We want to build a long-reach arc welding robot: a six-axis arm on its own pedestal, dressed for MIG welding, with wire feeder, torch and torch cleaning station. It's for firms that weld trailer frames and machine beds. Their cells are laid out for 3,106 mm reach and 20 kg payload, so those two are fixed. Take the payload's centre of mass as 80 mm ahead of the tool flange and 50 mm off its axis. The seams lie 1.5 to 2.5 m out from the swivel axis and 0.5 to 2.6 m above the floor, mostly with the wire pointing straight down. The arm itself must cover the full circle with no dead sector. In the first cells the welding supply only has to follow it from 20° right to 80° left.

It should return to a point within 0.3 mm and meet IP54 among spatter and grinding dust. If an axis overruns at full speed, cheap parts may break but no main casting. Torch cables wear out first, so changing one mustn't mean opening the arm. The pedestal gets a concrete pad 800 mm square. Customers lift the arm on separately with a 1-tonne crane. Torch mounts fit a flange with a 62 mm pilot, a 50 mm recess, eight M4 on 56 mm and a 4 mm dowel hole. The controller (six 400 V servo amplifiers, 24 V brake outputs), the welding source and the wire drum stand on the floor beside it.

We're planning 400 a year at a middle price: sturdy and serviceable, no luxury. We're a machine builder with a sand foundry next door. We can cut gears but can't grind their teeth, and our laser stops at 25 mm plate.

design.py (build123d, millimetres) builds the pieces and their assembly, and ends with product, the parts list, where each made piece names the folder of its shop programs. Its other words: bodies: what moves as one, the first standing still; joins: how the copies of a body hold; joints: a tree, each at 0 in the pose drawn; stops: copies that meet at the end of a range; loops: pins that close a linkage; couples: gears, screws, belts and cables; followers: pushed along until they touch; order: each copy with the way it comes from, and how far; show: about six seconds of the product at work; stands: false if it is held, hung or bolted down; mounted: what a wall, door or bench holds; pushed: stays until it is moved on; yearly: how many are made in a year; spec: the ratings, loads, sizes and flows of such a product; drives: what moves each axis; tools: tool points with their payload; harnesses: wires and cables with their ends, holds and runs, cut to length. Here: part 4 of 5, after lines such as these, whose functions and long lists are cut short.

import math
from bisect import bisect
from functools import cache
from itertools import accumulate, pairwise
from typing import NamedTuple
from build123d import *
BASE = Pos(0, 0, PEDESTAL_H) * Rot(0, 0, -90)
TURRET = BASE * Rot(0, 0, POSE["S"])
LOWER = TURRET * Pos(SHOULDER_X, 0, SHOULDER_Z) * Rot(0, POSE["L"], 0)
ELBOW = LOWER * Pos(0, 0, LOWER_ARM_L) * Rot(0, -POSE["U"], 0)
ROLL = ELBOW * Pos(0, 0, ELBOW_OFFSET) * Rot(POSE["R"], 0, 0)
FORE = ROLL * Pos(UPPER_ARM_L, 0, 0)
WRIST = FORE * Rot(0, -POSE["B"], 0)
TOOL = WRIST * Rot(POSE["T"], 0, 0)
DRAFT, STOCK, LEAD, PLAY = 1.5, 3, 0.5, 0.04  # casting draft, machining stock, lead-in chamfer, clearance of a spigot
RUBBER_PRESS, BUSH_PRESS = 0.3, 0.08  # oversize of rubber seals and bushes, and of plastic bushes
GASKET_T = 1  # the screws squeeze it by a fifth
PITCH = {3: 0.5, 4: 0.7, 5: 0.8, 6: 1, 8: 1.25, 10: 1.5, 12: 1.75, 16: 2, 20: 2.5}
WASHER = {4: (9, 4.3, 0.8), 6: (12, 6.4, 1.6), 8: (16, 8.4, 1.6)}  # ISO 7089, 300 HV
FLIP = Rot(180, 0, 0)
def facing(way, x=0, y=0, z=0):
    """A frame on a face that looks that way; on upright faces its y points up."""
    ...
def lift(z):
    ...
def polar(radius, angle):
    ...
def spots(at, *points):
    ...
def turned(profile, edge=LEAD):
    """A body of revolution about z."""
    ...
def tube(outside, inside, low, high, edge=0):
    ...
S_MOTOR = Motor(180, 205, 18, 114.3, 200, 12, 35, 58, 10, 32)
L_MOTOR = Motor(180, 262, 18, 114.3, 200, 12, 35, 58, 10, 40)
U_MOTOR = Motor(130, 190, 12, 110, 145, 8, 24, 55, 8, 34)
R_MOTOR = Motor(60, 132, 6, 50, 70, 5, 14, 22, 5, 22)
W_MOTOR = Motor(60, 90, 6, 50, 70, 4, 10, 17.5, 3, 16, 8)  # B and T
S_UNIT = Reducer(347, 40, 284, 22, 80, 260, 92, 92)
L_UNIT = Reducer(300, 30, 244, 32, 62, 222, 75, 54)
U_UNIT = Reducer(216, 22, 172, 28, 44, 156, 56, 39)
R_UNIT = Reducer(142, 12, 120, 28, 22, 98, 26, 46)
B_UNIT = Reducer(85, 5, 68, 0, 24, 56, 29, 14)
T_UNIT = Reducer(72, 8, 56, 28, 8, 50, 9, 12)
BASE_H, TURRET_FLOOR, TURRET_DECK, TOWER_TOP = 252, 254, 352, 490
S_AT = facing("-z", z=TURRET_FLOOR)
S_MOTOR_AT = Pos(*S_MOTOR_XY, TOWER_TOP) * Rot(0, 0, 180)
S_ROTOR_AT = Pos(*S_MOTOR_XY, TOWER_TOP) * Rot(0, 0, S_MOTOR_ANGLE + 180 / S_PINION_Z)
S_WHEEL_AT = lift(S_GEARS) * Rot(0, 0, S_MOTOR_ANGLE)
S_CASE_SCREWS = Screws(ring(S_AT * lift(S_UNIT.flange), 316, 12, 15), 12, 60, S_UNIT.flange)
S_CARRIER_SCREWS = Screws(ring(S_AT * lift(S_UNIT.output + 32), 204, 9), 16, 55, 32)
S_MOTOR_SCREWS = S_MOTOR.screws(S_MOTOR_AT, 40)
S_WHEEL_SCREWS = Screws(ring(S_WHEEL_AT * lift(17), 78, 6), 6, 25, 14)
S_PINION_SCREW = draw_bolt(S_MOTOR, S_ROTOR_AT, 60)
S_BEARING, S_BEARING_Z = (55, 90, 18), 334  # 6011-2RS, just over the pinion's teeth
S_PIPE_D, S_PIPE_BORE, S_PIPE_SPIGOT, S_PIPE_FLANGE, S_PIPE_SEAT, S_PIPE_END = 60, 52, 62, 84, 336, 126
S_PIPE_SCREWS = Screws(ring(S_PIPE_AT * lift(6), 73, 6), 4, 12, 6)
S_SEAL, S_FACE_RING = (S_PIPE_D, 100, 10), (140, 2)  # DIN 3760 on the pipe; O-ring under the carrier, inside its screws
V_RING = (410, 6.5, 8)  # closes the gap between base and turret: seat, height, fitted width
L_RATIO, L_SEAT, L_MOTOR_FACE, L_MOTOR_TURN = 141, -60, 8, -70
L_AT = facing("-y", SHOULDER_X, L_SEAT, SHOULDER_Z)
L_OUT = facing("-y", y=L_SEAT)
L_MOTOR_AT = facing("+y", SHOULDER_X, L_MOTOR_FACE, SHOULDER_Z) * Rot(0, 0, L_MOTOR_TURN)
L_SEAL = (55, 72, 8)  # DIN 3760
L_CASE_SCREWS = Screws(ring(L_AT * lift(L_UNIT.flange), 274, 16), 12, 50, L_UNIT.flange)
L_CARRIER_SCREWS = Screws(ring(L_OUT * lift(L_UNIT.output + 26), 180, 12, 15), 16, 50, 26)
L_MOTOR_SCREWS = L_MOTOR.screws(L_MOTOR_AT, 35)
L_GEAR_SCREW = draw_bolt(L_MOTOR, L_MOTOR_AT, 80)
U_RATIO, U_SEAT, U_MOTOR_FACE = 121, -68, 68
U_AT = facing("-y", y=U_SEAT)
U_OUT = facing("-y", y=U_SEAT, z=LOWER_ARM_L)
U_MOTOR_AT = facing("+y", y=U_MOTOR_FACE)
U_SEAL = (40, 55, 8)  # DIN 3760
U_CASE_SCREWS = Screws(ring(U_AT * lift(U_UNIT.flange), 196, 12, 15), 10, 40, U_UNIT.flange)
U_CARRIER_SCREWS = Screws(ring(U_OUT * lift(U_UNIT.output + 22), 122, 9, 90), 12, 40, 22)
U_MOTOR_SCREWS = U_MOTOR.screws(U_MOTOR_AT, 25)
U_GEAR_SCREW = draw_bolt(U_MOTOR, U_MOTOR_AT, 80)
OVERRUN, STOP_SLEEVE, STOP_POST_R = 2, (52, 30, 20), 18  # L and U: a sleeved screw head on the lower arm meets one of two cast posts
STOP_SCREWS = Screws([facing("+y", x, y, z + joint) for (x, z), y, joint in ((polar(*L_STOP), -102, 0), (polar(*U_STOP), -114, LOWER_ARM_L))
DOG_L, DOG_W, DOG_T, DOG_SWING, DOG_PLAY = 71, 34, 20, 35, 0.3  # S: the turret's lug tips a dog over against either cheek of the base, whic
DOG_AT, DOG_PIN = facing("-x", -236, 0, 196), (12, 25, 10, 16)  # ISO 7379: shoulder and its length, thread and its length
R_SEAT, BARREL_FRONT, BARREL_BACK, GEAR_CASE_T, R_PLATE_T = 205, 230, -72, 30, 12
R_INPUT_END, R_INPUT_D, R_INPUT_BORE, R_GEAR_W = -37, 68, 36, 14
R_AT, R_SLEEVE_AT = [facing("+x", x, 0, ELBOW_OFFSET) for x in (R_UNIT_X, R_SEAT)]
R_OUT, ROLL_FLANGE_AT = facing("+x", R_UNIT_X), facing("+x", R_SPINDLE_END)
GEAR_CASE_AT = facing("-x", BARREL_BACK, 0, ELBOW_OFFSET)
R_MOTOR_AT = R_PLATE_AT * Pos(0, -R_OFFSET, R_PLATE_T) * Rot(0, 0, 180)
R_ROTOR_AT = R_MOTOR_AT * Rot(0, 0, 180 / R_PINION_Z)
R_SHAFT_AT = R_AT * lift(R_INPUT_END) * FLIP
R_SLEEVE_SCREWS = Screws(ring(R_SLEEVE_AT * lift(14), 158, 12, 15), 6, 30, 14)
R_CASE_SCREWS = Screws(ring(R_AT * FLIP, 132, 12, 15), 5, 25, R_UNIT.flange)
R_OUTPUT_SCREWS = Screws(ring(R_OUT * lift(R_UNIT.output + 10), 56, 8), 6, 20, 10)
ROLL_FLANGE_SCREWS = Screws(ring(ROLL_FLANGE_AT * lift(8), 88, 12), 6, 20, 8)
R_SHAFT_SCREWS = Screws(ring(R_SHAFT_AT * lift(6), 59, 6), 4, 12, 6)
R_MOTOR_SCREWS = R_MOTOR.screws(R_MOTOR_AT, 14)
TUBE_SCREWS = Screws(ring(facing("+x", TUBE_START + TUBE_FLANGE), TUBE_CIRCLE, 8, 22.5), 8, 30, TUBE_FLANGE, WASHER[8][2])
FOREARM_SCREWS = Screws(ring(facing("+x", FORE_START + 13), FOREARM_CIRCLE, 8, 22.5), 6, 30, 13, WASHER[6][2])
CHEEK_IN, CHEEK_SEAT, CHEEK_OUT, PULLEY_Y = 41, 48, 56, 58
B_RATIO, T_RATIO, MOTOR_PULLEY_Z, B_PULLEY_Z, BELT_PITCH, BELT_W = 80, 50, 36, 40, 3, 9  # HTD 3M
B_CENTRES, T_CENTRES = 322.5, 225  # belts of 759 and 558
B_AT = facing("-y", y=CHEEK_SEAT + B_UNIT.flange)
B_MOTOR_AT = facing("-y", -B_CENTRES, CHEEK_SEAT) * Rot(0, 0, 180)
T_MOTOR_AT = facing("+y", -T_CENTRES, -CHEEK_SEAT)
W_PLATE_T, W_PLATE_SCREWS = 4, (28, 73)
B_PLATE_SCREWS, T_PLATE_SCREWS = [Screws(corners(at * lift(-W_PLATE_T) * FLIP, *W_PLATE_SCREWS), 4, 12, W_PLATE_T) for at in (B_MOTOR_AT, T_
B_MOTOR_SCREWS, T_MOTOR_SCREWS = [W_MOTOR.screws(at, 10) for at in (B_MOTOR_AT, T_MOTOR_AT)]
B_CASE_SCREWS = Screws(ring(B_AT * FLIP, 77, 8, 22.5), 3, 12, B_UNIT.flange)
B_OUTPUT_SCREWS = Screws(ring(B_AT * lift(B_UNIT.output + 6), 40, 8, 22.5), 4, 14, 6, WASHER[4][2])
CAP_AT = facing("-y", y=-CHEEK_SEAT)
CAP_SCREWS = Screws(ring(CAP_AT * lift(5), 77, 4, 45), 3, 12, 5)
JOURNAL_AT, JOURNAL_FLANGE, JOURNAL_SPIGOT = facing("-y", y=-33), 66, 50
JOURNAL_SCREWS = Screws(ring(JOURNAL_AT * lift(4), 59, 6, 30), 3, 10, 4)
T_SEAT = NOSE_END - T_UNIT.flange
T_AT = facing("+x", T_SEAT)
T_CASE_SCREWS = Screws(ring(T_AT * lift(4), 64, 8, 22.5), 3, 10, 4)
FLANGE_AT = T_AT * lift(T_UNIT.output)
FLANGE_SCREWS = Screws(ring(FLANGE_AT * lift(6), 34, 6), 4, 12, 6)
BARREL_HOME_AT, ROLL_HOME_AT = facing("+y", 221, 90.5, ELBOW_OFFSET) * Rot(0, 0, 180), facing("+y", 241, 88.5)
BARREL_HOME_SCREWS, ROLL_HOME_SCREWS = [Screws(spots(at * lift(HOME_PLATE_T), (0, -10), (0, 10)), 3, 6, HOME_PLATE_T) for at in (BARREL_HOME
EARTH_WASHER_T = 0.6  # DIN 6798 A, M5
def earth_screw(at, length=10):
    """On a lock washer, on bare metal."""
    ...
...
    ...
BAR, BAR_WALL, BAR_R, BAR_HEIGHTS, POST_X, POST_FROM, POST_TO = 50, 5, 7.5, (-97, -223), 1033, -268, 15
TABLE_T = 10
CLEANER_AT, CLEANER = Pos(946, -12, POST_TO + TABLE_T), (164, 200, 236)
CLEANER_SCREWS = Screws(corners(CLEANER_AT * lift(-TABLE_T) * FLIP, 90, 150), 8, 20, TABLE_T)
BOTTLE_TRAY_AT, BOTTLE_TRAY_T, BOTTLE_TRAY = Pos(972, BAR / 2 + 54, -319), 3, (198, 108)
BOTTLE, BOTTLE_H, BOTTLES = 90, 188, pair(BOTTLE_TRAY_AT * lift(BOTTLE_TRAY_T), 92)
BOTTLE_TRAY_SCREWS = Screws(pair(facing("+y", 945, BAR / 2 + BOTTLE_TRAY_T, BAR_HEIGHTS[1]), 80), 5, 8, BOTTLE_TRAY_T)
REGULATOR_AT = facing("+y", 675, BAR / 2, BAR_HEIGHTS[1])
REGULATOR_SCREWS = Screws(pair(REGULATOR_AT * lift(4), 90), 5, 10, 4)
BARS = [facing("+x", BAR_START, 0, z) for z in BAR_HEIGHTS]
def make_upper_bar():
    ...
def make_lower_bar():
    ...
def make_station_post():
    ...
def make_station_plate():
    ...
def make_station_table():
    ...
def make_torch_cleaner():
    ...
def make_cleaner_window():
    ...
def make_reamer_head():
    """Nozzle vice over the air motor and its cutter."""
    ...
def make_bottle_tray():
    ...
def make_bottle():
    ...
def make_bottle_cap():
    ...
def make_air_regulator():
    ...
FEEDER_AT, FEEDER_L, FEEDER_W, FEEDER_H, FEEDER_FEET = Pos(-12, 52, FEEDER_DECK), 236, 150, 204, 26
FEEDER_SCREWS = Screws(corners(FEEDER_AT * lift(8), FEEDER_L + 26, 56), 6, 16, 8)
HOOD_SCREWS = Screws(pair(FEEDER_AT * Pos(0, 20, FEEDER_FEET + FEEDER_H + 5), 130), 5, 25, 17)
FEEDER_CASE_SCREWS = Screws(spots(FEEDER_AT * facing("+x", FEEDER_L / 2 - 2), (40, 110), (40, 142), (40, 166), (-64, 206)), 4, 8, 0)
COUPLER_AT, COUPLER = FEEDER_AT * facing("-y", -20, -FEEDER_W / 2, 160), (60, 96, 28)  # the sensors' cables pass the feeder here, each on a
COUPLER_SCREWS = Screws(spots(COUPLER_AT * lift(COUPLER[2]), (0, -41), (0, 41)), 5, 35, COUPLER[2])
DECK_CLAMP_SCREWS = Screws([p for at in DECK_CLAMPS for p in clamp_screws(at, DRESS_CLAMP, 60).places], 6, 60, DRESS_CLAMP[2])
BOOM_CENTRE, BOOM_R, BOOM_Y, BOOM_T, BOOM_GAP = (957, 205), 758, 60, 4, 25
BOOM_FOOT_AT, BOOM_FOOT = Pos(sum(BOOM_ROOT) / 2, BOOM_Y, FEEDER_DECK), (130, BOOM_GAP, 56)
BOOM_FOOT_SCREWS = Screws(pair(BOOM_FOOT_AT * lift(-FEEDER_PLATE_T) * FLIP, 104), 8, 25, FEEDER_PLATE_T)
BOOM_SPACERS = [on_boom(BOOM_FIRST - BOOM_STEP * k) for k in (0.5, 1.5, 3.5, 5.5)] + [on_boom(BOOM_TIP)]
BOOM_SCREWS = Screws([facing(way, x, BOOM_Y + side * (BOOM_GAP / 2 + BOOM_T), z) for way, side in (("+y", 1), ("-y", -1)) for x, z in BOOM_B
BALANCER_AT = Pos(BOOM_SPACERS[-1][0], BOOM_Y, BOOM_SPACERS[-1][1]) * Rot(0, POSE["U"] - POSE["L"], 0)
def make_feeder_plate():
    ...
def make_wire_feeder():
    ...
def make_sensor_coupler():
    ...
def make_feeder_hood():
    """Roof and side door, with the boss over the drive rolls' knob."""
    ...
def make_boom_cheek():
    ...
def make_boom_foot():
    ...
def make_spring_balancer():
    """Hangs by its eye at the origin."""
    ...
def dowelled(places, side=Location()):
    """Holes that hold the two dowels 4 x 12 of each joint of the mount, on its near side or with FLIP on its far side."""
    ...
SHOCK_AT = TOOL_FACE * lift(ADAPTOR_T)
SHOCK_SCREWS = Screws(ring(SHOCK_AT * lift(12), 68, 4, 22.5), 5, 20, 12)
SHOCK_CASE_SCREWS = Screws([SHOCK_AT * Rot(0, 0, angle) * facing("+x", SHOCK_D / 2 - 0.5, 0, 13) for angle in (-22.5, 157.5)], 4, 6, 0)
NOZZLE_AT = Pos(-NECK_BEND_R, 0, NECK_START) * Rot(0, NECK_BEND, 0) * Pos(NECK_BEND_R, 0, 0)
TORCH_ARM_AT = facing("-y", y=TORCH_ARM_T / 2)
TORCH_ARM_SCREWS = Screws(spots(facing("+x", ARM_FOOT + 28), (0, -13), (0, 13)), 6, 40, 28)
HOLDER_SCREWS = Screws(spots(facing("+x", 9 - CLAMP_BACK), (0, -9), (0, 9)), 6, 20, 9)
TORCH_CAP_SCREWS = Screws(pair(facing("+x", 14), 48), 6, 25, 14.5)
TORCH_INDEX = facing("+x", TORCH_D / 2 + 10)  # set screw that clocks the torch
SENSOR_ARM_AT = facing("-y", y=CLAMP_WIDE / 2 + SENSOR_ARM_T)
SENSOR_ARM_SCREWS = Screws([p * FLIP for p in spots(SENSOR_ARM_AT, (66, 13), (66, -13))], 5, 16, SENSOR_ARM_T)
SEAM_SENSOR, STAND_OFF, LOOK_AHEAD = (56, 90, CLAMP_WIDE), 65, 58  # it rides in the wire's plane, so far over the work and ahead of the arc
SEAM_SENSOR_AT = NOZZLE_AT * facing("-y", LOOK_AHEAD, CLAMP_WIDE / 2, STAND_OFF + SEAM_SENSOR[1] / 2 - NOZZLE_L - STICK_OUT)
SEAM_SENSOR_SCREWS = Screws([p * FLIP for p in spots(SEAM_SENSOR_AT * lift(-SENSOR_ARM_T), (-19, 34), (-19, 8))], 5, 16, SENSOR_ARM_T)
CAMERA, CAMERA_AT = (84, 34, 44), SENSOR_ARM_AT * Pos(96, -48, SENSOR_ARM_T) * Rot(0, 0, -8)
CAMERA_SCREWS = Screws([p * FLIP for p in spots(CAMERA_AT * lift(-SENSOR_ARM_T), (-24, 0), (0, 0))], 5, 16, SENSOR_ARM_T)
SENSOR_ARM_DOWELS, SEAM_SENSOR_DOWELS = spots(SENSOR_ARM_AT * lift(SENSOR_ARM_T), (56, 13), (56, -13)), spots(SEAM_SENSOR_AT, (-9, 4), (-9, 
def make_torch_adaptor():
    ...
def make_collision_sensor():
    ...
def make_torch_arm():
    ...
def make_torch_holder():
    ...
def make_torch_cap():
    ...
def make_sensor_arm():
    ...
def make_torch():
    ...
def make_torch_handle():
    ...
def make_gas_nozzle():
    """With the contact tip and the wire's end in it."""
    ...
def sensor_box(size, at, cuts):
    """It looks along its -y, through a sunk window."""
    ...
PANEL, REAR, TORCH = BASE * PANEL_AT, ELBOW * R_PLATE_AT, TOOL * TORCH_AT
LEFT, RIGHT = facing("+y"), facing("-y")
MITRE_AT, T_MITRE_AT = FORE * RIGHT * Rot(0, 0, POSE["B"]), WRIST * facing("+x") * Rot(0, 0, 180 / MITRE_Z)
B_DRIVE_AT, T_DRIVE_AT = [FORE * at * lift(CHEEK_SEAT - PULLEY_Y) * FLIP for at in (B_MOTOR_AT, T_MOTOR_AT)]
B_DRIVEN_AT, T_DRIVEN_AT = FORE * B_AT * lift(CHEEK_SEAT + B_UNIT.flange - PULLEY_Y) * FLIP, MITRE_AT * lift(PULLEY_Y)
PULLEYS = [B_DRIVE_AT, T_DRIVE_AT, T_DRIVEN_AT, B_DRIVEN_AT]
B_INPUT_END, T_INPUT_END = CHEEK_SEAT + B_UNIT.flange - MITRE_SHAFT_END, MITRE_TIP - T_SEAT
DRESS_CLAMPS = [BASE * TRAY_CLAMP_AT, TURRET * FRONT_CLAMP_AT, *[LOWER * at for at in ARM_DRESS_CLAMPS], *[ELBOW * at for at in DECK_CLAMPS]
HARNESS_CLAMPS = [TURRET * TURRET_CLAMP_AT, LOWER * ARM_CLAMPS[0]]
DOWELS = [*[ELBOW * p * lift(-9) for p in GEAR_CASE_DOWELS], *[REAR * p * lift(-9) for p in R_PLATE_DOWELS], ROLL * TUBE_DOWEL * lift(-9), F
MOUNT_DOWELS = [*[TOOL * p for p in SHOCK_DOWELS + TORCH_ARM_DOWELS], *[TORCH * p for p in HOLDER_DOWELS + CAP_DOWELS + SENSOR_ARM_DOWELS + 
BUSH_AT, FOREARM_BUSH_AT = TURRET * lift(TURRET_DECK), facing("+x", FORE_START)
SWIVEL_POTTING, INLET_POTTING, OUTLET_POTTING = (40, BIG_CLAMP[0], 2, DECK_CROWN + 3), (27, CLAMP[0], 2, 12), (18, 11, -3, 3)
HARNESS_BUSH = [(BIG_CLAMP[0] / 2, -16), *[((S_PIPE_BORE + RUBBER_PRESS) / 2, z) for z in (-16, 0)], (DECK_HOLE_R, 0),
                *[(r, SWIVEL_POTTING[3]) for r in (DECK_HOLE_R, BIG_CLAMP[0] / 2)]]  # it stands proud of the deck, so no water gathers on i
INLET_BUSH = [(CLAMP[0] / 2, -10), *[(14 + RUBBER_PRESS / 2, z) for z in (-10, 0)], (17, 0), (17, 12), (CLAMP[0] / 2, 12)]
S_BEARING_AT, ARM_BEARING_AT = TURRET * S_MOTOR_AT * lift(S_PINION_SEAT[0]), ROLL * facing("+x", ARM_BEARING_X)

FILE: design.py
SCREWS = {name: screws.moved(frame) for name, frame, screws in [
    ("Base bolt", BASE, BASE_BOLTS), ("S carrier screw", BASE, S_CARRIER_SCREWS), ("Panel screw", BASE, PANEL_SCREWS), ("Socket screw", PANEL, SOCKET_SCREWS),
    ("Battery screw", PANEL, BATTERY_SCREWS), ("Board screw", PANEL, BOARD_SCREWS), ("Shelf clamp screw", PANEL * SHELF_AT, SHELF_CLAMP_SCREWS),
    ("Earth screw", PANEL, earth_screw(EARTH_AT, 6)), ("Base earth screw", BASE, earth_screw(BASE_EARTH_AT)), ("Arm earth screw", LOWER, earth_screw(ARM_EARTH_AT)),
    ("Site earth screw", BASE, SITE_EARTH_SCREW), ("Coupler screw", ELBOW, COUPLER_SCREWS), ("Side bracket screw", BASE, BRACKET_SCREWS), ("Front bracket screw", BASE, FRONT_BRACKET_SCREWS),
    ("Chain screw", BASE, CHAIN_SCREWS), ("Tray clamp screw", BASE, TRAY_CLAMP_SCREWS), ("Station screw", BASE, STATION_PLATE_SCREWS), ("Cleaner screw", BASE, CLEANER_SCREWS),
    ("Bottle tray screw", BASE, BOTTLE_TRAY_SCREWS), ("Regulator screw", BASE, REGULATOR_SCREWS),
    ("S case screw", TURRET, S_CASE_SCREWS), ("S motor screw", TURRET, S_MOTOR_SCREWS), ("S wheel screw", TURRET, S_WHEEL_SCREWS), ("S pinion screw", TURRET, S_PINION_SCREW),
    ("L case screw", TURRET, L_CASE_SCREWS), ("L motor screw", TURRET, L_MOTOR_SCREWS), ("Driver screw", TURRET, DRIVER_SCREWS),
    ("Turret clamp screw", TURRET, TURRET_CLAMP_SCREWS), ("Front clamp screw", TURRET, FRONT_CLAMP_SCREWS), ("Side clamp screw", TURRET, SIDE_CLAMP_SCREWS),
    ("S pipe screw", TURRET, S_PIPE_SCREWS), ("L gear screw", TURRET, L_GEAR_SCREW), ("Moving end screw", TURRET, MOVING_END_SCREWS), ("Driver clamp screw", TURRET, DRIVER_CLAMP_SCREWS),
    ("L carrier screw", LOWER, L_CARRIER_SCREWS), ("U carrier screw", LOWER, U_CARRIER_SCREWS), ("Shoulder cover screw", LOWER, SHOULDER_COVER_SCREWS),
    ("Elbow cover screw", LOWER, ELBOW_COVER_SCREWS), ("Clamp plate screw", LOWER, ARM_PLATE_SCREWS), ("Inner clamp screw", LOWER, ARM_CLAMP_SCREWS),
    ("Outer clamp screw", LOWER, ARM_DRESS_SCREWS), ("Stop screw", LOWER, STOP_SCREWS),
    ("U gear screw", ELBOW, U_GEAR_SCREW), ("R sleeve screw", ELBOW, R_SLEEVE_SCREWS), ("Feeder case screw", ELBOW, FEEDER_CASE_SCREWS),
    ("U case screw", ELBOW, U_CASE_SCREWS), ("U motor screw", ELBOW, U_MOTOR_SCREWS), ("Guard screw", ELBOW, GUARD_SCREWS), ("R case screw", ELBOW, R_CASE_SCREWS),
    ("R shaft screw", ELBOW, R_SHAFT_SCREWS), ("R motor screw", ELBOW, R_MOTOR_SCREWS), ("Gear case screw", ELBOW, GEAR_CASE_SCREWS), ("R plate screw", REAR, R_PLATE_SCREWS),
    ("Rear cover screw", REAR, REAR_COVER_SCREWS), ("Feeder plate screw", ELBOW, FEEDER_PLATE_SCREWS), ("Feeder screw", ELBOW, FEEDER_SCREWS),
    ("Hood screw", ELBOW, HOOD_SCREWS), ("Deck clamp screw", ELBOW, DECK_CLAMP_SCREWS), ("Boom foot screw", ELBOW, BOOM_FOOT_SCREWS), ("Boom screw", ELBOW, BOOM_SCREWS),
    ("Barrel home screw", ELBOW, BARREL_HOME_SCREWS), ("Clip screw", REAR, CLIP_SCREWS), ("Roll home screw", ROLL, ROLL_HOME_SCREWS),
    ("R output screw", ROLL, R_OUTPUT_SCREWS), ("Roll flange screw", ROLL, ROLL_FLANGE_SCREWS),
    ("Tube screw", ROLL, TUBE_SCREWS), ("Forearm screw", FORE, FOREARM_SCREWS), ("Side cover screw", FORE, COVER_SCREWS),
    ("B plate screw", FORE, B_PLATE_SCREWS), ("T plate screw", FORE, T_PLATE_SCREWS), ("B motor screw", FORE, B_MOTOR_SCREWS), ("T motor screw", FORE, T_MOTOR_SCREWS),
    ("B case screw", FORE, B_CASE_SCREWS), ("Bearing cap screw", FORE, CAP_SCREWS),
    ("B output screw", WRIST, B_OUTPUT_SCREWS), ("Journal screw", WRIST, JOURNAL_SCREWS), ("T case screw", WRIST, T_CASE_SCREWS),
    ("Flange screw", TOOL, FLANGE_SCREWS), ("Adaptor screw", TOOL, ADAPTOR_SCREWS), ("Collision sensor screw", TOOL, SHOCK_SCREWS), ("Torch arm screw", TOOL, TORCH_ARM_SCREWS),
    ("Holder screw", TORCH, HOLDER_SCREWS), ("Torch cap screw", TORCH, TORCH_CAP_SCREWS), ("Sensor arm screw", TORCH, SENSOR_ARM_SCREWS),
    ("Seam sensor screw", TORCH, SEAM_SENSOR_SCREWS), ("Camera screw", TORCH, CAMERA_SCREWS), ("Sensor case screw", TOOL, SHOCK_CASE_SCREWS)]}


def placed(places, piece):
    return [at * piece for at in places]


def screwed(name):
    screws = SCREWS[name]
    return placed([at * lift(screws.washer) for at in screws.places], cap_screw(screws.d, screws.length))


def washers(name):
    outside, inside, t = WASHER[SCREWS[name].d]
    return placed(SCREWS[name].places, tube(outside, inside, 0, t))


def race(size, inner, balls=0):
    """The inner or the outer ring of a ball bearing. The row of balls stands so far out of the inner one, and carries a floating outer one by its groove."""
    bore, outside, width = size
    split, play = bore + 0.32 * (outside - bore), 0 if inner else 0.02
    with BuildPart() as part:
        add(tube(split, bore, 0, width) if inner else tube(outside, split + 2 * play, 0, width))
        if balls:
            add(tube(split + 2 * (balls + play), bore, width / 4 - play, 0.75 * width + play), mode=Mode.ADD if inner else Mode.SUBTRACT)
    return part.part


if __name__ == "__main__":
    assembly = Compound(children=[
        BASE * lift(FOOT_TOP - FOOT_T) * make_foot_plate(),  # Foot plate-1
        *placed([BASE * at for at in END_WALLS], make_end_wall()),  # End wall
        *placed([BASE * at for at in SIDE_WALLS], make_side_wall()),  # Side wall
        *placed([BASE * lift(z) for z in RIB_HEIGHTS], make_column_rib()),  # Column rib
        BASE * lift(-TOP_T) * make_top_plate(),  # Top plate-1
        *placed([BASE * at * lift(45) for at in ANCHORS], tube(16, 0, -75, 0)),  # Anchor stud
        *placed([BASE * at for at in ANCHORS], tube(30, 17, 0, 3)),  # Anchor washer
        *placed([BASE * at * lift(3) for at in ANCHORS], hexagon(24, 14.8, 16)),  # Anchor nut
        *placed([BASE * at * lift(30) for at in LEVELLERS], hexagon(24, 10, shank=16, length=60)),  # Levelling screw
        BASE * make_base(),  # Base-1
        BASE * DOG_AT * Rot(0, 0, -DOG_SWING) * lift(DOG_PLAY / 2) * make_swivel_dog(),  # Swivel dog-1
        BASE * DOG_AT * lift(DOG_T + DOG_PLAY) * shoulder_screw(*DOG_PIN),  # Dog screw-1
        BASE * S_DRAIN_AT * lift(-2) * socket_plug(16),  # Drain plug-1
        BASE * lift(TURRET_FLOOR - V_RING[2]) * v_ring(*V_RING),  # Swivel seal-1
        *placed([BASE * at * lift(-14) for at in BASE_DOWELS], tube(12, 0, 0, 30, 1)),  # Base dowel
        *placed([BASE * at * lift(-3) for at in BASE_BOLTS.places], tube(37, 21, 0, 3)),  # Base washer
        PANEL * lift(-GASKET_T) * make_panel_gasket(),  # Panel gasket-1
        PANEL * make_connector_panel(),  # Connector panel-1
        PANEL * SHELF_AT * make_harness_shelf(),  # Harness shelf-1
        PANEL * SHELF_AT * SHELF_CLAMP_AT * hose_clamp(BIG_CLAMP),  # Trunk clamp-1
        PANEL * SOCKETS[0] * base_socket(SOCKET_PITCHES[0]),  # Power socket-1
        PANEL * SOCKETS[1] * base_socket(SOCKET_PITCHES[1]),  # Base socket-1
        PANEL * BATTERY_AT * make_battery_box(),  # Battery box-1
        PANEL * BOARD_AT * make_encoder_board(),  # Encoder board-1
        *placed([PANEL * at for at in BOARD_POSTS], standoff(5.5, BOARD_POST, 3, PANEL_T)),  # Board standoff
        BASE * lift(TRAY_TOP - TRAY_T) * make_chain_tray(),  # Chain tray-1
        BASE * lift(RAIL_Z) * Rot(0, 0, RAIL_FROM) * make_chain_rail(),  # Chain rail-1
        *placed([BASE * Pos(*polar(RAIL_R, RAIL_FROM + 2 + k * (RAIL_TO - RAIL_FROM - 4) / (RAIL_POSTS - 1)), TRAY_TOP) for k in range(RAIL_POSTS)], make_rail_post()),  # Rail post
        *placed([BASE * at * BRACKET_SEAT for at in BRACKETS], make_side_bracket()),  # Side bracket
        BASE * FRONT_BRACKET_AT * BRACKET_SEAT * make_front_bracket(),  # Front bracket-1
        BASE * FIXED_END * chain_link(-1),  # Chain fixed end-1
        *placed([BASE * at for at in LINKS], chain_link(-1, 1)),  # Chain link
        TURRET * MOVING_END * chain_link(1),  # Chain moving end-1

        *placed([BASE * at * LINK_TAIL for at in (*LINKS, MOVING_END)], make_chain_pin()),  # Chain pin
        *placed(DRESS_CLAMPS, hose_clamp(DRESS_CLAMP)),  # Dress clamp
        *placed(HARNESS_CLAMPS, hose_clamp(CLAMP)),  # Harness clamp
        LOWER * ARM_CLAMPS[1] * hose_clamp(GUIDE),  # Harness guide-1
        LOWER * ARM_CLAMPS[1] * lift(GUIDE[2] / 2) * LEFT * make_harness_collar(),  # Harness collar-1
        BASE * STATION_PLATE_AT * make_station_plate(),  # Station plate-1
        BASE * BARS[0] * make_upper_bar(),  # Upper bar-1
        BASE * BARS[1] * make_lower_bar(),  # Lower bar-1
        BASE * Pos(POST_X, 0, POST_FROM) * make_station_post(),  # Station post-1
        BASE * CLEANER_AT * lift(-TABLE_T) * make_station_table(),  # Station table-1
        BASE * CLEANER_AT * make_torch_cleaner(),  # Torch cleaner-1
        BASE * CLEANER_AT * make_cleaner_window(),  # Cleaner window-1
        BASE * CLEANER_AT * Pos(CLEANER[0] / 2, -50) * make_reamer_head(),  # Reamer head-1
        BASE * BOTTLE_TRAY_AT * make_bottle_tray(),  # Bottle tray-1
        *placed([BASE * at for at in BOTTLES], make_bottle()),  # Bottle
        *placed([BASE * at * lift(BOTTLE_H) for at in BOTTLES], make_bottle_cap()),  # Bottle cap
        BASE * REGULATOR_AT * make_air_regulator(),  # Air regulator-1
        TURRET * make_turret(),  # Turret-1
        TURRET * S_AT * reducer_case(S_UNIT, S_CASE_SCREWS.moved(S_AT.inverse()), 6),  # S reducer case-1
        TURRET * S_AT * o_ring(*spigot_ring(S_UNIT)),  # S reducer seal-1
        BASE * S_AT * cycloid_carrier(S_UNIT, S_CARRIER_SCREWS.moved(S_AT.inverse())),  # S reducer carrier-1
        BASE * lift(BASE_DECK + S_FACE_RING[1] / 2) * o_ring(*S_FACE_RING),  # S face seal-1
        BASE * lift(BASE_DECK - S_SEAL[2]) * lip_seal(*S_SEAL),  # S lip seal-1
        *placed(discs(BASE * S_AT), cycloid_disc(S_UNIT)),  # S reducer disc
        TURRET * S_AT * make_s_input_shaft(),  # S reducer input-1
        TURRET * S_WHEEL_AT * make_s_wheel(),  # S wheel-1
        TURRET * S_ROTOR_AT * make_s_pinion(),  # S pinion-1
        TURRET * make_s_cable_pipe(),  # S cable pipe-1
        TURRET * lift(S_PIPE_END) * make_edge_bush(),  # Edge bush-1
        TURRET * lift(S_PIPE_RING[2]) * o_ring(*S_PIPE_RING[:2]),  # S pipe seal-1
        S_BEARING_AT * race(S_BEARING, True, 7),  # S bearing inner ring-1
        S_BEARING_AT * race(S_BEARING, False, 7),  # S bearing outer ring-1
        BUSH_AT * potted(turned(HARNESS_BUSH, 2), SWIVEL_POTTING),  # Harness bush-1
        BUSH_AT * tube(*SWIVEL_POTTING),  # Swivel potting-1
        TURRET * lift(DRIVER_Z) * make_chain_driver(),  # Chain driver-1
        TURRET * S_MOTOR_AT * motor_case(S_MOTOR),  # S motor case-1
        TURRET * S_MOTOR_AT * motor_stator(S_MOTOR),  # S motor stator-1
        TURRET * S_MOTOR_AT * motor_brake(S_MOTOR),  # S motor brake-1
        TURRET * S_MOTOR_AT * motor_encoder(S_MOTOR),  # S motor encoder-1
        TURRET * S_ROTOR_AT * motor_rotor(S_MOTOR, 8, 20),  # S motor rotor-1
        TURRET * L_AT * reducer_case(L_UNIT, L_CASE_SCREWS.moved(L_AT.inverse()), 6),  # L reducer case-1
        TURRET * L_AT * o_ring(*spigot_ring(L_UNIT)),  # L reducer seal-1
        LOWER * L_OUT * cycloid_carrier(L_UNIT, L_CARRIER_SCREWS.moved(L_OUT.inverse())),  # L reducer carrier-1
        *placed(discs(LOWER * L_OUT), cycloid_disc(L_UNIT)),  # L reducer disc
        TURRET * L_MOTOR_AT * input_gear(L_MOTOR, L_UNIT, L_SEAL, L_MOTOR_FACE - L_SEAT, L_GEAR_SCREW),  # L reducer input-1
        TURRET * L_MOTOR_AT * lift(-12) * FLIP * lip_seal(*L_SEAL),  # L lip seal-1
        TURRET * L_MOTOR_AT * motor_case(L_MOTOR),  # L motor case-1
        TURRET * L_MOTOR_AT * motor_stator(L_MOTOR),  # L motor stator-1
        TURRET * L_MOTOR_AT * motor_brake(L_MOTOR),  # L motor brake-1
        TURRET * L_MOTOR_AT * motor_encoder(L_MOTOR),  # L motor encoder-1
        TURRET * L_MOTOR_AT * motor_rotor(L_MOTOR, 8, 20),  # L motor rotor-1
        *placed([TURRET * at for at in L_GREASE + S_GREASE] + [ELBOW * at for at in U_GREASE] + [WRIST * at for at in WRIST_GREASE], hexagon(13, 5, shank=10, length=8)),  # Grease plug
        *placed([LOWER * at * outlet_at(unit) for at, unit in ((L_OUT, L_UNIT), (U_OUT, U_UNIT))], hexagon(13, 5, shank=10, length=8)),  # Grease plug
        *placed([TURRET * at for at in LIFTING_HOLES], collar_plug(EYE_THREAD, 25, 19, 14)),  # Lifting hole plug
        *placed([LOWER * ARM_PLUG_AT, ELBOW * BARREL_PLUG_AT], hexagon(13, 5, shank=10, length=8)),  # Blanking plug
        *placed([ELBOW * GEAR_CASE_AT * at for at in R_GREASE], socket_plug(10)),  # Gear case plug
        LOWER * make_lower_arm(),  # Lower arm-1
        *placed([LOWER * at for at in STOP_SCREWS.places], tube(STOP_SLEEVE[0], STOP_SLEEVE[1] - 3 * RUBBER_PRESS, 0, STOP_SLEEVE[2], 1)),  # Stop sleeve
        LOWER * HUBS[0] * make_shoulder_cover(),  # Shoulder cover-1
        LOWER * HUBS[1] * make_elbow_cover(),  # Elbow cover-1
        *placed([LOWER * hub * lift(HUB_COVER_H + HUB_COVER_T) for hub in HUBS], gliding_bush(HUB_BORE, HUB_COVER_HOLE, HUB_COVER_T)),  # Hub grommet
        *placed([LOWER * pad for pad in ARM_PADS], make_clamp_plate()),  # Clamp plate
        ELBOW * make_elbow_casing(),  # Elbow casing-1
        ELBOW * U_AT * reducer_case(U_UNIT, U_CASE_SCREWS.moved(U_AT.inverse()), 6),  # U reducer case-1
        ELBOW * U_AT * o_ring(*spigot_ring(U_UNIT)),  # U reducer seal-1
        LOWER * U_OUT * cycloid_carrier(U_UNIT, U_CARRIER_SCREWS.moved(U_OUT.inverse())),  # U reducer carrier-1
        *placed(discs(LOWER * U_OUT), cycloid_disc(U_UNIT)),  # U reducer disc
        ELBOW * U_MOTOR_AT * input_gear(U_MOTOR, U_UNIT, U_SEAL, U_MOTOR_FACE - U_SEAT, U_GEAR_SCREW),  # U reducer input-1
        ELBOW * U_MOTOR_AT * lift(-12) * FLIP * lip_seal(*U_SEAL),  # U lip seal-1
        ELBOW * U_MOTOR_AT * motor_case(U_MOTOR),  # U motor case-1
        ELBOW * U_MOTOR_AT * motor_stator(U_MOTOR),  # U motor stator-1
        ELBOW * U_MOTOR_AT * motor_brake(U_MOTOR),  # U motor brake-1
        ELBOW * U_MOTOR_AT * motor_encoder(U_MOTOR),  # U motor encoder-1
        ELBOW * U_MOTOR_AT * motor_rotor(U_MOTOR, 8, 20),  # U motor rotor-1
        ELBOW * U_MOTOR_AT * make_motor_guard(),  # Motor guard-1
        ELBOW * BUFFER_AT * turned([(0, -10), (4, -10), (4, 0), (20, 0), (20, 12), (0, 12)], 1),  # Stop buffer-1
        ELBOW * CASING_INLET * potted(turned(INLET_BUSH, 1), INLET_POTTING),  # Inlet bush-1
        ELBOW * CASING_INLET * tube(*INLET_POTTING),  # Inlet potting-1
        ELBOW * R_AT * reducer_case(R_UNIT, R_CASE_SCREWS.moved(R_AT.inverse()), 4),  # R reducer case-1
        ELBOW * R_AT * o_ring(*spigot_ring(R_UNIT)),  # R reducer seal-1
        ROLL * R_OUT * wave_output(R_UNIT, R_OUTPUT_SCREWS.moved(R_OUT.inverse()), 15, R_INPUT_BORE, R_SPINDLE_SPIGOT),  # R reducer output-1
        ELBOW * R_AT * make_r_wave_generator(),  # R reducer input-1
        ELBOW * R_SLEEVE_AT * make_r_sleeve(),  # R sleeve-1
        ROLL * facing("+x") * make_r_spindle(),  # R spindle-1
        ARM_BEARING_AT * race(ARM_BEARING, True, 7),  # Arm bearing inner ring-1
        ARM_BEARING_AT * race(ARM_BEARING, False, 7),  # Arm bearing outer ring-1
        ELBOW * R_SHAFT_AT * make_r_shaft(),  # R shaft-1
        ELBOW * R_SHAFT_AT * R_KEY_AT * parallel_key(R_KEY),  # R key-1
        ELBOW * R_WHEEL_AT * make_r_wheel(),  # R wheel-1
        ELBOW * R_SHAFT_AT * lift(R_CLIP) * make_r_circlip(),  # R circlip-1
        ELBOW * GEAR_CASE_AT * race(R_BEARING, True, 2.5),  # R bearing inner ring-1
        ELBOW * GEAR_CASE_AT * race(R_BEARING, False, 2.5),  # R bearing outer ring-1
        ELBOW * GEAR_CASE_AT * make_gear_case(),  # Gear case-1
        REAR * make_r_motor_plate(),  # R motor plate-1
        REAR * lift(R_SEAL[2]) * FLIP * lip_seal(*R_SEAL),  # R lip seal-1
        REAR * lift(R_PLATE_T) * make_r_cable_pipe(),  # R cable pipe-1
        ELBOW * R_ROTOR_AT * make_r_pinion(),  # R pinion-1
        ELBOW * R_ROTOR_AT * lift(R_PINION_SEAT) * FLIP * flanged_screw(5, 9, 20),  # R pinion screw-1
        ELBOW * R_MOTOR_AT * motor_case(R_MOTOR),  # R motor case-1
        ELBOW * R_MOTOR_AT * motor_stator(R_MOTOR),  # R motor stator-1
        ELBOW * R_MOTOR_AT * motor_brake(R_MOTOR),  # R motor brake-1
        ELBOW * R_MOTOR_AT * motor_encoder(R_MOTOR),  # R motor encoder-1
        ELBOW * R_ROTOR_AT * motor_rotor(R_MOTOR, 5, 12),  # R motor rotor-1
        *placed(DOWELS, tube(6, 0, 0, 16, LEAD)),  # Dowel
        *placed(spots(REAR, *REAR_POSTS[0]), standoff(8, POST_L[0], 5, 8)),  # Long standoff
        *placed(spots(REAR, *REAR_POSTS[1]), standoff(8, POST_L[1], 5, 8)),  # Short standoff
        REAR * make_rear_gasket(),  # Rear gasket-1
        REAR * make_rear_cover(),  # Rear cover-1
        REAR * REAR_OUTLET * potted(grommet(OUTLET_POTTING[1], REAR_OUTLET_D, REAR_WALL), OUTLET_POTTING),  # Outlet grommet-1
        REAR * REAR_OUTLET * tube(*OUTLET_POTTING),  # Outlet potting-1
        ELBOW * lift(FEEDER_PAD) * make_feeder_plate(),  # Feeder plate-1
        ELBOW * FEEDER_AT * make_wire_feeder(),  # Wire feeder-1
        ELBOW * FEEDER_AT * make_feeder_hood(),  # Feeder hood-1
        ELBOW * COUPLER_AT * make_sensor_coupler(),  # Sensor coupler-1
        ELBOW * BOOM_FOOT_AT * make_boom_foot(),  # Boom foot-1
        *placed([ELBOW * facing("-y", y=y) for y in (BOOM_Y + BOOM_GAP / 2 + BOOM_T, BOOM_Y - BOOM_GAP / 2)], make_boom_cheek()),  # Boom cheek
        *placed([ELBOW * facing("-y", x, BOOM_Y + BOOM_GAP / 2, z) for x, z in BOOM_SPACERS], tube(12, 6, 0, BOOM_GAP)),  # Boom spacer
        ELBOW * BALANCER_AT * make_spring_balancer(),  # Spring balancer-1
        ROLL * ROLL_FLANGE_AT * make_roll_flange(),  # Roll flange-1
        ROLL * ROLL_FLANGE_AT * tube(R_PIPE_BUSH[1] + BUSH_PRESS, R_PIPE_BUSH[0] + BUSH_PLAY, 0, R_PIPE_BUSH[2], LEAD),  # Pipe bush-1
        *placed([ELBOW * BARREL_HOME_AT, ROLL * ROLL_HOME_AT], make_home_plate()),  # Home plate
        ROLL * make_arm_tube(),  # Arm tube-1
        FORE * make_forearm(),  # Forearm-1
        FORE * FOREARM_BUSH_AT * tube(FOREARM_BORE + 3 + RUBBER_PRESS, 14, 0, 20, 2),  # Forearm bush-1
        *placed([FORE * at for at in COVERS], make_side_cover()),  # Side cover
        *placed([FORE * at * lift(-GASKET_T) for at in COVERS], make_side_gasket()),  # Side gasket
        *placed([FORE * at * lift(-W_PLATE_T) for at in (B_MOTOR_AT, T_MOTOR_AT)], make_wrist_motor_plate()),  # Wrist motor plate
        *placed([FORE * B_MOTOR_AT, FORE * T_MOTOR_AT], motor_case(W_MOTOR)),  # Wrist motor case
        *placed([FORE * B_MOTOR_AT, FORE * T_MOTOR_AT], motor_stator(W_MOTOR)),  # Wrist motor stator
        *placed([FORE * B_MOTOR_AT, FORE * T_MOTOR_AT], motor_brake(W_MOTOR)),  # Wrist motor brake
        *placed([FORE * B_MOTOR_AT, FORE * T_MOTOR_AT], motor_encoder(W_MOTOR)),  # Wrist motor encoder
        *placed([FORE * B_MOTOR_AT, FORE * T_MOTOR_AT], motor_rotor(W_MOTOR, PULLEY_SCREW, 10)),  # Wrist motor rotor
        *placed(PULLEYS[:3], pulley(MOTOR_PULLEY_Z)),  # Pulley
        B_DRIVEN_AT * pulley(B_PULLEY_Z),  # B pulley-1
        *placed([at * lift(PULLEY_HUB[1]) for at in PULLEYS], flanged_screw(PULLEY_SCREW, 7, 16)),  # Pulley screw
        B_DRIVE_AT * Rot(0, 0, 180) * belt(B_CENTRES, B_PULLEY_Z),  # B belt-1
        T_DRIVE_AT * Rot(0, 0, 180) * belt(T_CENTRES, MOTOR_PULLEY_Z),  # T belt-1
        FORE * B_AT * reducer_case(B_UNIT, B_CASE_SCREWS.moved(B_AT.inverse()), 4),  # B reducer case-1
        FORE * B_AT * o_ring(*spigot_ring(B_UNIT)),  # B reducer seal-1
        WRIST * B_AT * wave_output(B_UNIT, B_OUTPUT_SCREWS.moved(B_AT.inverse()), 12),  # B reducer output-1
        FORE * B_AT * wave_generator(B_UNIT, W_MOTOR.shaft, B_INPUT_END, CHEEK_SEAT + B_UNIT.flange - PULLEY_SEAT, PULLEY_SCREW),  # B reducer input-1
        FORE * CAP_AT * make_bearing_cap(),  # Bearing cap-1
        FORE * JOURNAL_AT * lift(13) * race(WRIST_BEARING, False),  # Wrist bearing outer ring-1
        WRIST * JOURNAL_AT * lift(13) * race(WRIST_BEARING, True),  # Wrist bearing inner ring-1
        WRIST * make_wrist_body(),  # Wrist body-1
        WRIST * JOURNAL_AT * make_wrist_journal(),  # Wrist journal-1
        *placed([WRIST * JOURNAL_AT * lift(z) for z in (-8, JOURNAL_END - 5)], race(MITRE_BEARING, False)),  # Mitre bearing outer ring
        *placed([WRIST * JOURNAL_AT * lift(z) for z in (-8, JOURNAL_END - 5)], race(MITRE_BEARING, True)),  # Mitre bearing inner ring
        MITRE_AT * make_mitre_shaft(),  # Mitre shaft-1
        MITRE_AT * MITRE_KEY_AT * parallel_key(MITRE_KEY),  # Mitre key-1
        *placed([MITRE_AT * GEAR_KEY_AT, T_MITRE_AT * GEAR_KEY_AT], parallel_key(GEAR_KEY)),  # Gear key
        WRIST * JOURNAL_AT * tube(MITRE_SPACER_D, MITRE_BEARING[0] + 0.1, MITRE_BEARING[2] - 8, JOURNAL_END - MITRE_BEARING[2]),  # Mitre spacer-1
        *placed([MITRE_AT, T_MITRE_AT], tube(MITRE_SPACER_D, MITRE_BEARING[0] + 0.1, MITRE_BACK - MITRE_SHIM, MITRE_BACK)),  # Mitre shim
        *placed([MITRE_AT, T_MITRE_AT], make_mitre_gear()),  # Mitre gear
        *placed([at * lift(MITRE_FRONT) * FLIP for at in (MITRE_AT, T_MITRE_AT)], flanged_screw(MITRE_SCREW, 5, 12)),  # Mitre screw
        WRIST * T_AT * reducer_case(T_UNIT, T_CASE_SCREWS.moved(T_AT.inverse()), 4),  # T reducer case-1
        WRIST * T_AT * o_ring(*spigot_ring(T_UNIT)),  # T reducer seal-1
        TOOL * T_AT * wave_output(T_UNIT, FLANGE_SCREWS.moved(T_AT.inverse()), 12, recess=20),  # T reducer output-1
        T_MITRE_AT * lift(T_SEAT) * wave_generator(T_UNIT, MITRE_BEARING[0], T_INPUT_END, MITRE_BACK - T_SEAT, MITRE_SCREW, lift(-T_SEAT) * GEAR_KEY_AT),  # T reducer input-1
        TOOL * FLANGE_AT * make_tool_flange(),  # Tool flange-1
        TOOL * TOOL_DOWEL * lift(-5) * tube(4, 0, 0, 12, 0.4),  # Tool dowel-1
        *placed([at * lift(-6) for at in MOUNT_DOWELS], tube(4, 0, 0, 12, 0.4)),  # Mount dowel
        TOOL * TOOL_FACE * make_torch_adaptor(),  # Torch adaptor-1
        TOOL * SHOCK_AT * make_collision_sensor(),  # Collision sensor-1
        TOOL * TORCH_ARM_AT * make_torch_arm(),  # Torch arm-1
        TORCH * make_torch_holder(),  # Torch holder-1
        TORCH * make_torch_cap(),  # Torch cap-1
        TORCH * TORCH_INDEX * tube(6, 0, -10, 0, 0.8),  # Torch set screw-1
        TORCH * make_torch(),  # Torch-1
        TORCH * make_torch_handle(),  # Torch handle-1
        TORCH * NOZZLE_AT * make_gas_nozzle(),  # Gas nozzle-1
        TORCH * SENSOR_ARM_AT * make_sensor_arm(),  # Sensor arm-1
        TORCH * SEAM_SENSOR_AT * sensor_box(SEAM_SENSOR, SEAM_SENSOR_AT, SEAM_SENSOR_SCREWS.taps() + dowelled(SEAM_SENSOR_DOWELS, FLIP)),  # Seam sensor-1

        TORCH * CAMERA_AT * sensor_box(CAMERA, CAMERA_AT, CAMERA_SCREWS.taps()),  # Arc camera-1
        *screwed("Base bolt"),  # Base bolt
        *screwed("S carrier screw"),  # S carrier screw
        *screwed("Panel screw"),  # Panel screw
        *screwed("Socket screw"),  # Socket screw
        *screwed("Battery screw"),  # Battery screw
        *screwed("Board screw"),  # Board screw
        *screwed("Shelf clamp screw"),  # Shelf clamp screw
        *placed([PANEL * EARTH_AT, BASE * BASE_EARTH_AT, LOWER * ARM_EARTH_AT], tube(10, 5.3, 0, EARTH_WASHER_T)),  # Earth lock washer
        *screwed("Earth screw"),  # Earth screw
        *screwed("Base earth screw"),  # Base earth screw
        *screwed("Arm earth screw"),  # Arm earth screw
        *screwed("Site earth screw"),  # Site earth screw
        *washers("Site earth screw"),  # Site earth washer
        *screwed("Coupler screw"),  # Coupler screw
        *screwed("Side bracket screw"),  # Side bracket screw
        *screwed("Front bracket screw"),  # Front bracket screw
        *screwed("Chain screw"),  # Chain screw
        *screwed("Tray clamp screw"),  # Tray clamp screw
        *screwed("Station screw"),  # Station screw
        *screwed("Cleaner screw"),  # Cleaner screw
        *screwed("Bottle tray screw"),  # Bottle tray screw
        *screwed("Regulator screw"),  # Regulator screw
        *screwed("S case screw"),  # S case screw
        *screwed("S motor screw"),  # S motor screw
        *screwed("S wheel screw"),  # S wheel screw
        *screwed("S pinion screw"),  # S pinion screw
        *screwed("L case screw"),  # L case screw
        *screwed("L motor screw"),  # L motor screw
        *screwed("Driver screw"),  # Driver screw
        *screwed("Turret clamp screw"),  # Turret clamp screw
        *screwed("Front clamp screw"),  # Front clamp screw
        *screwed("Side clamp screw"),  # Side clamp screw
        *screwed("S pipe screw"),  # S pipe screw
        *screwed("L gear screw"),  # L gear screw
        *screwed("Moving end screw"),  # Moving end screw
        *screwed("Driver clamp screw"),  # Driver clamp screw
        *screwed("L carrier screw"),  # L carrier screw
        *screwed("U carrier screw"),  # U carrier screw
        *screwed("Shoulder cover screw"),  # Shoulder cover screw
        *screwed("Elbow cover screw"),  # Elbow cover screw
        *screwed("Clamp plate screw"),  # Clamp plate screw
        *screwed("Inner clamp screw"),  # Inner clamp screw
        *screwed("Outer clamp screw"),  # Outer clamp screw
        *screwed("Stop screw"),  # Stop screw
        *screwed("U gear screw"),  # U gear screw
        *screwed("R sleeve screw"),  # R sleeve screw
        *screwed("Feeder case screw"),  # Feeder case screw
        *screwed("U case screw"),  # U case screw
        *screwed("U motor screw"),  # U motor screw
        *screwed("Guard screw"),  # Guard screw
        *screwed("R case screw"),  # R case screw
        *screwed("R shaft screw"),  # R shaft screw
        *screwed("R motor screw"),  # R motor screw
        *screwed("Gear case screw"),  # Gear case screw
        *screwed("R plate screw"),  # R plate screw
        *screwed("Rear cover screw"),  # Rear cover screw
        *screwed("Feeder plate screw"),  # Feeder plate screw
        *screwed("Hood screw"),  # Hood screw
        *screwed("Feeder screw"),  # Feeder screw
        *screwed("Deck clamp screw"),  # Deck clamp screw
        *screwed("Boom foot screw"),  # Boom foot screw
        *screwed("Boom screw"),  # Boom screw
        *screwed("R output screw"),  # R output screw
        *screwed("Roll flange screw"),  # Roll flange screw
        *screwed("Tube screw"),  # Tube screw
        *washers("Tube screw"),  # Tube washer
        *screwed("Forearm screw"),  # Forearm screw
        *washers("Forearm screw"),  # Forearm washer
        *screwed("Side cover screw"),  # Side cover screw
        *screwed("B plate screw"),  # B plate screw
        *screwed("T plate screw"),  # T plate screw
        *screwed("B motor screw"),  # B motor screw
        *screwed("T motor screw"),  # T motor screw
        *screwed("B case screw"),  # B case screw
        *screwed("Bearing cap screw"),  # Bearing cap screw
        *screwed("B output screw"),  # B output screw
        *washers("B output screw"),  # B output washer
        *screwed("Journal screw"),  # Journal screw
        *screwed("T case screw"),  # T case screw
        *screwed("Flange screw"),  # Flange screw
        *screwed("Adaptor screw"),  # Adaptor screw
        *screwed("Collision sensor screw"),  # Collision sensor screw
        *screwed("Torch arm screw"),  # Torch arm screw
        *screwed("Holder screw"),  # Holder screw
        *screwed("Torch cap screw"),  # Torch cap screw
        *screwed("Sensor arm screw"),  # Sensor arm screw
        *screwed("Seam sensor screw"),  # Seam sensor screw
        *screwed("Camera screw"),  # Camera screw
        *screwed("Sensor case screw"),  # Sensor case screw
        *screwed("Barrel home screw"),  # Barrel home screw
        *screwed("Roll home screw"),  # Roll home screw
        *screwed("Clip screw"),  # Clip screw
    ])


# ---------------------------------------------------------------- pieces
BLUE, GREY, BLACK = "#0a4fbe paint", "#585d60 paint", "black paint"
STEEL, IRON, CAST_ALU, ALU, GEAR_STEEL, SHAFT_STEEL = "mild steel S235", "ductile iron", "aluminium A356", "aluminium 6061-T6", "alloy steel 42CrMo4", "steel C45"
MADE = [
    (STEEL, GREY, "Foot plate, End wall, Side wall, Column rib, Top plate, Station plate, Upper bar, Lower bar, Station post, Station table"),
    (STEEL, BLACK, "Chain tray, Chain rail, Rail post, Side bracket, Front bracket, Chain driver"),
    (STEEL, BLUE, "Bottle tray, Clamp plate, Motor guard"),
    (STEEL, "zinc steel", "Connector panel, Harness shelf, Wrist motor plate, Swivel dog"),
    ("stainless steel 304", "bright steel", "Home plate"),
    (IRON, BLUE, "Base, Turret, Lower arm"),
    (CAST_ALU, BLUE, "Elbow casing, Rear cover, Arm tube, Forearm, Side cover, Wrist body"),
    ("aluminium 3003-H14", BLUE, "Shoulder cover, Elbow cover"),
    (ALU, BLUE, "Gear case"),
    (ALU, BLACK, "Feeder plate, Boom foot, Boom cheek, Sensor arm"),
    (ALU, "aluminium", "R sleeve, R cable pipe, R motor plate, Torch adaptor, Torch arm, Torch holder, Torch cap"),
    (GEAR_STEEL, "bright steel", "S wheel, S pinion, R wheel, R pinion"),
    (SHAFT_STEEL, "bright steel", "S cable pipe, R spindle, R shaft, Bearing cap, Wrist journal, Mitre shaft"),
    (SHAFT_STEEL, "nickel", "Tool flange"),
    (SHAFT_STEEL, BLUE, "Roll flange"),
    ("rubber NBR", "black rubber", "Side gasket, Panel gasket"),
    ("foam", "black rubber", "Rear gasket"),  # closed-cell EPDM
    ("FR4", "green plastic", "Encoder board")]
COUNT = {"End wall": 2, "Side wall": 2, "Column rib": 2, "Anchor stud": 8, "Anchor washer": 8, "Anchor nut": 8, "Levelling screw": 4, "Base dowel": 2, "Base washer": 8,
         "Board standoff": 4, "Rail post": RAIL_POSTS, "Side bracket": 2, "Chain link": CHAIN_LINKS, "Chain pin": CHAIN_LINKS + 1, "S reducer disc": 2, "L reducer disc": 2,
         "U reducer disc": 2, "Hub grommet": 2, "Clamp plate": 2, "Long standoff": 3, "Short standoff": 2, "Boom cheek": 2, "Boom spacer": len(BOOM_SPACERS), "Side cover": 2,
         "Side gasket": 2, "Wrist motor plate": 2, "Mitre bearing outer ring": 2, "Mitre bearing inner ring": 2, "Stop sleeve": 2, "Gear case plug": 2, "Mount dowel": len(MOUNT_DOWELS),
         **{name.replace("screw", "washer"): len(s.places) for name, s in SCREWS.items() if s.washer}} | {name: len(s.places) for name, s in SCREWS.items()}


def copies(names):
    """The copies that a list of names stands for: all of a piece, or those that are numbered, as in Dowel-1..4."""
    out = []
    for name in names.split(", "):
        piece, _, numbers = name.partition("-")
        first, _, last = numbers.partition("..")
        out += [f"{piece}-{k}" for k in range(int(first or 1), int(last or first or COUNT.get(piece, 1)) + 1)]
    return out


def point(at, *p):
    return [round(v, 3) for v in (at * Pos(*p) if p else at).position]


def way(at, *d):
    return [round(v, 6) for v in (at * Pos(*(d or (0, 0, 1)))).position - at.position]


def thread(d, start, end, male=False):
    return {"male": male, "d": d, "pitch": PITCH[d], "from": [0, 0, start], "to": [0, 0, end]}


def threads(cuts, frame):
    """The tapped holes of a bought piece that stands in that frame."""
    return [thread(c.size, 0, 0) | {"from": point(frame.inverse() * c.floor, 0, 0, c.height), "to": point(frame.inverse() * c.floor)} for c in cuts]


def bought(name, material, finish, grams, tapping=(), **more):
    return {"bought": name, "material": material, "finish": finish, "grams": grams, **({"threads": list(tapping)} if tapping else {}), **more}


def motor_pieces(axis, m, rating, rpm, grams, end_screw, depth):
    name = f"AC servo motor {rating}, 400 V robot winding for {rpm} rpm, flange {m.side}, with shaft seal, 24 V spring brake and absolute encoder"
    return {f"{axis} motor case": bought(name, "aluminium", BLACK, 0.2 * grams), f"{axis} motor stator": bought(name, "electrical steel", "copper", 0.42 * grams),
            f"{axis} motor brake": bought(name, "steel", "zinc steel", 0.14 * grams), f"{axis} motor encoder": bought(name, "PBT-GF30", "black plastic", 0.02 * grams),
            f"{axis} motor rotor": bought(name, "steel", "bright steel", 0.22 * grams, [thread(end_screw, -m.shaft_l, depth - m.shaft_l)])}


def cycloid_pieces(axis, name, grams, carrier_threads, input_threads=()):
    return {f"{axis} reducer case": bought(name, "alloy steel", "blackened steel", 0.38 * grams), f"{axis} reducer disc": bought(name, "bearing steel", "bright steel", 0.06 * grams),
            f"{axis} reducer carrier": bought(name, "alloy steel", "grey steel", 0.46 * grams, carrier_threads), f"{axis} reducer seal": bought(name, "rubber NBR", "black rubber", 3),
            f"{axis} reducer input": bought(name, "alloy steel", "bright steel", 0.04 * grams, input_threads)}


def wave_pieces(axis, name, grams, output_threads, input_threads=()):
    return {f"{axis} reducer case": bought(name, "alloy steel", "blackened steel", 0.52 * grams), f"{axis} reducer output": bought(name, "bearing steel", "grey steel", 0.23 * grams, output_threads),
            f"{axis} reducer input": bought(name, "alloy steel", "bright steel", 0.25 * grams, input_threads), f"{axis} reducer seal": bought(name, "rubber NBR", "black rubber", 1)}


GUIDE_NAME = "swivel cable clamp, with split collar 19"
CHAIN_NAME, CLEANER_NAME = "rotary energy chain 62 x 110, pitch 100, 26 links and end brackets", "torch cleaning station, pneumatic, with reamer and sprayer"
FEEDER_NAME, TORCH_NAME, BOTTLE_NAME = "robot wire feeder, four rolls, 42 V", "robot MIG torch 350 A, 22 degree neck", "square bottle 1.25 l with suction cap"
BRIGHT_SCREWS = [f"{name} screw" for name in ("Side bracket", "Station", "Barrel home", "Roll home", "Clip", "Sensor case", "Feeder case", "Site earth")]  # zinc flake
PIECES = {
    **{name: {"folder": name.lower().replace(" ", "_"), "material": material, "finish": finish} for material, finish, names in MADE for name in names.split(", ")},
    **{name: {"bought": f"ISO4762 M{s.d}x{s.length}", **({"finish": "zinc steel"} if name in BRIGHT_SCREWS else {})} for name, s in SCREWS.items()},
    **motor_pieces("S", S_MOTOR, "2.9 kW 18.6 N m", 4500, 17000, 8, 20), **motor_pieces("L", L_MOTOR, "4.4 kW 28.4 N m", 4500, 23000, 8, 20),
    **motor_pieces("U", U_MOTOR, "1.3 kW 8.3 N m", 4500, 9000, 8, 20), **motor_pieces("R", R_MOTOR, "400 W 1.27 N m", 6000, 1700, 5, 12),
    **motor_pieces("Wrist", W_MOTOR, "200 W 0.64 N m", 6000, 1100, PULLEY_SCREW, 10),
    **cycloid_pieces("S", "hollow cycloidal reducer 200C, 35 to 1, 1960 N m, with main bearings and seals", 52000, threads(S_CARRIER_SCREWS.taps(), S_AT), threads(S_WHEEL_SCREWS.taps(), S_AT)),
    **cycloid_pieces("L", "cycloidal reducer 320, 141 to 1, 3136 N m, with main bearings and seals", 40000, threads(L_CARRIER_SCREWS.taps(), L_OUT) + threads(grease_outlet(L_UNIT), Location())),
    **cycloid_pieces("U", "cycloidal reducer 125, 121 to 1, 1225 N m, with main bearings and seals", 14000, threads(U_CARRIER_SCREWS.taps(), U_OUT) + threads(grease_outlet(U_UNIT), Location())),
    **wave_pieces("R", "strain wave reducer, hollow unit 32, 50 to 1, 76 N m, with crossed roller bearing and seals", 4000, threads(R_OUTPUT_SCREWS.taps(), R_OUT), threads(R_SHAFT_SCREWS.taps(8.5), R_AT)),
    **wave_pieces("B", "strain wave reducer, flat unit 20, 80 to 1, 44 N m, with crossed roller bearing and seals", 700, threads(B_OUTPUT_SCREWS.taps(), B_AT),
                  [thread(PULLEY_SCREW, B_INPUT_END, B_INPUT_END + 2 * PULLEY_SCREW)]),
    **wave_pieces("T", "strain wave reducer, shaft unit 17, 50 to 1, 21 N m, with crossed roller bearing and seals", 600, threads(FLANGE_SCREWS.taps(), T_AT),
                  [thread(MITRE_SCREW, T_INPUT_END, T_INPUT_END + 2 * MITRE_SCREW)]),
    **{f"{name} bearing {part} ring": {"bought": f"BEARING {size}"} for name, size in (("Wrist", 6805), ("Mitre", 688)) for part in ("inner", "outer")},
    **{f"{name} bearing {part} ring": bought("sealed ball bearing {}-2RS, {} x {} x {}".format(number, *size), "bearing steel", "bright steel", grams / 2) for part in ("inner", "outer")
       for name, number, size, grams in (("S", 6011, S_BEARING, 390), ("R", 6809, R_BEARING, 40), ("Arm", 6917, ARM_BEARING, 550))},
    **{name.replace("screw", "washer"): {"bought": f"ISO7089 M{s.d}"} for name, s in SCREWS.items() if s.washer},
    "Anchor stud": {"bought": "ROD M16x75", "finish": "blackened steel"}, "Anchor washer": {"bought": "ISO7089 M16"}, "Anchor nut": {"bought": "ISO4032 M16", "finish": "blackened steel"},
    "Levelling screw": {"bought": "ISO4017 M16x60", "finish": "blackened steel"}, "Base washer": {"bought": "ISO7089 M20"},
    "Base dowel": {"bought": "ISO2338 12x30"}, "Dowel": {"bought": "ISO2338 6x16"}, "Tool dowel": {"bought": "ISO2338 4x12"},
    "Mitre screw": bought("cap screw M3x6 with captive washer 12", "steel", "zinc steel", 1.5, [thread(MITRE_SCREW, 0, -5, True)]),
    "Mitre shim": bought("shim ring 8 x 10, from a set of 0.3 to 0.7", "spring steel", "bright steel", 0.1), "Mitre spacer": bought("ground bearing spacer 8 x 10 x 18.5", "steel", "bright steel", 4),
    "Torch set screw": {"bought": "ISO4026 M6x10"}, "Earth lock washer": bought("serrated lock washer DIN 6798 A M5", "spring steel", "zinc steel", 0.3),
    "Pulley screw": bought("cap screw M4x8 with captive washer 16", "steel", "zinc steel", 3, [thread(PULLEY_SCREW, 0, -7, True)]), "Mount dowel": {"bought": "ISO2338 4x12"},
    "R pinion screw": bought("cap screw M5x10 with captive washer 20", "steel", "zinc steel", 5, [thread(5, 0, -9, True)]),
    **{name: bought("screw plug M10 with sealing ring", "steel", "zinc steel", 10, [thread(10, 0, -8, True)]) for name in ("Grease plug", "Blanking plug")},
    **{name: bought(f"socket plug DIN 906 M{d}", "steel", "zinc steel", grams, [thread(d, 0, -8, True)]) for name, d, grams in (("Gear case plug", 10, 4), ("Drain plug", 16, 11))},
    "Lifting hole plug": bought("screw plug M20 with collar", "steel", BLUE, 55, [thread(EYE_THREAD, 0, -14, True)]),
    "Dog screw": bought("shoulder screw ISO 7379 12 x 25, M10", "alloy steel", "blackened steel", 46, [thread(DOG_PIN[2], -DOG_PIN[1], -DOG_PIN[1] - DOG_PIN[3], True)]),
    "Stop sleeve": bought("polyurethane buffer sleeve 52 x 29 x 20, 90 Shore A", "TPU", "black rubber", 35), "Swivel seal": bought("V-ring, form L, bore 385 when free, stretched on a seat of 410", "rubber NBR", "black rubber", 50),
    "Mitre key": bought("parallel key DIN 6885 A 3 x 3 x 8", SHAFT_STEEL, "bright steel", 0.5), "Gear key": bought("parallel key DIN 6885 A 2 x 2 x 8", SHAFT_STEEL, "bright steel", 0.25),
    "R lip seal": bought("shaft seal G 42 x 52 x 4", "rubber NBR", "black rubber", 5), "S pipe seal": {"bought": "ORING {}x{}".format(*S_PIPE_RING)},
    "Stop buffer": bought("rubber buffer 40 x 12 with M8 stud", "rubber", "black rubber", 35, [thread(8, 0, -10, True)]),
    **{name: bought(f"hexagon standoff M{d} x {length}, male and female", "steel", "zinc steel", grams, [thread(d, 0, -stud, True), thread(d, length, length - 2 * d)])
       for name, d, length, stud, grams in (("Board standoff", 3, BOARD_POST, PANEL_T, 5), ("Long standoff", 5, POST_L[0], 8, 68), ("Short standoff", 5, POST_L[1], 8, 60))},
    "R key": bought("parallel key DIN 6885 A 6 x 6 x 12", SHAFT_STEEL, "bright steel", 3),
    "R circlip": bought("external circlip DIN 471 42 x 1.75", "spring steel", "blackened steel", 6, flexible=True),
    "L lip seal": bought("shaft seal DIN 3760 A 55 x 72 x 8", "rubber FKM", "black rubber", 25), "U lip seal": bought("shaft seal DIN 3760 A 40 x 55 x 8", "rubber FKM", "black rubber", 16),
    "S lip seal": bought("shaft seal DIN 3760 A 60 x 100 x 10", "rubber FKM", "black rubber", 60), "S face seal": {"bought": "ORING {}x{}".format(*S_FACE_RING)},
    "Pipe bush": bought("polymer plain bush ISO 3547, 30 x 34 x 12", "acetal", "dark grey plastic", 4),
    "Pulley": bought("timing pulley HTD 3M, 36 teeth, 9 mm belt, bore 10 with keyway", "aluminium", "aluminium", 26),
    "B pulley": bought("timing pulley HTD 3M, 40 teeth, 9 mm belt, bore 10 with keyway", "aluminium", "aluminium", 33),
    "B belt": bought("timing belt HTD 759-3M-9", "rubber CR", "black rubber", 17), "T belt": bought("timing belt HTD 558-3M-9", "rubber CR", "black rubber", 13),
    "Mitre gear": bought("hardened mitre gear, module 1, 24 teeth, bore 8 with keyway", "alloy steel", "blackened steel", 28),
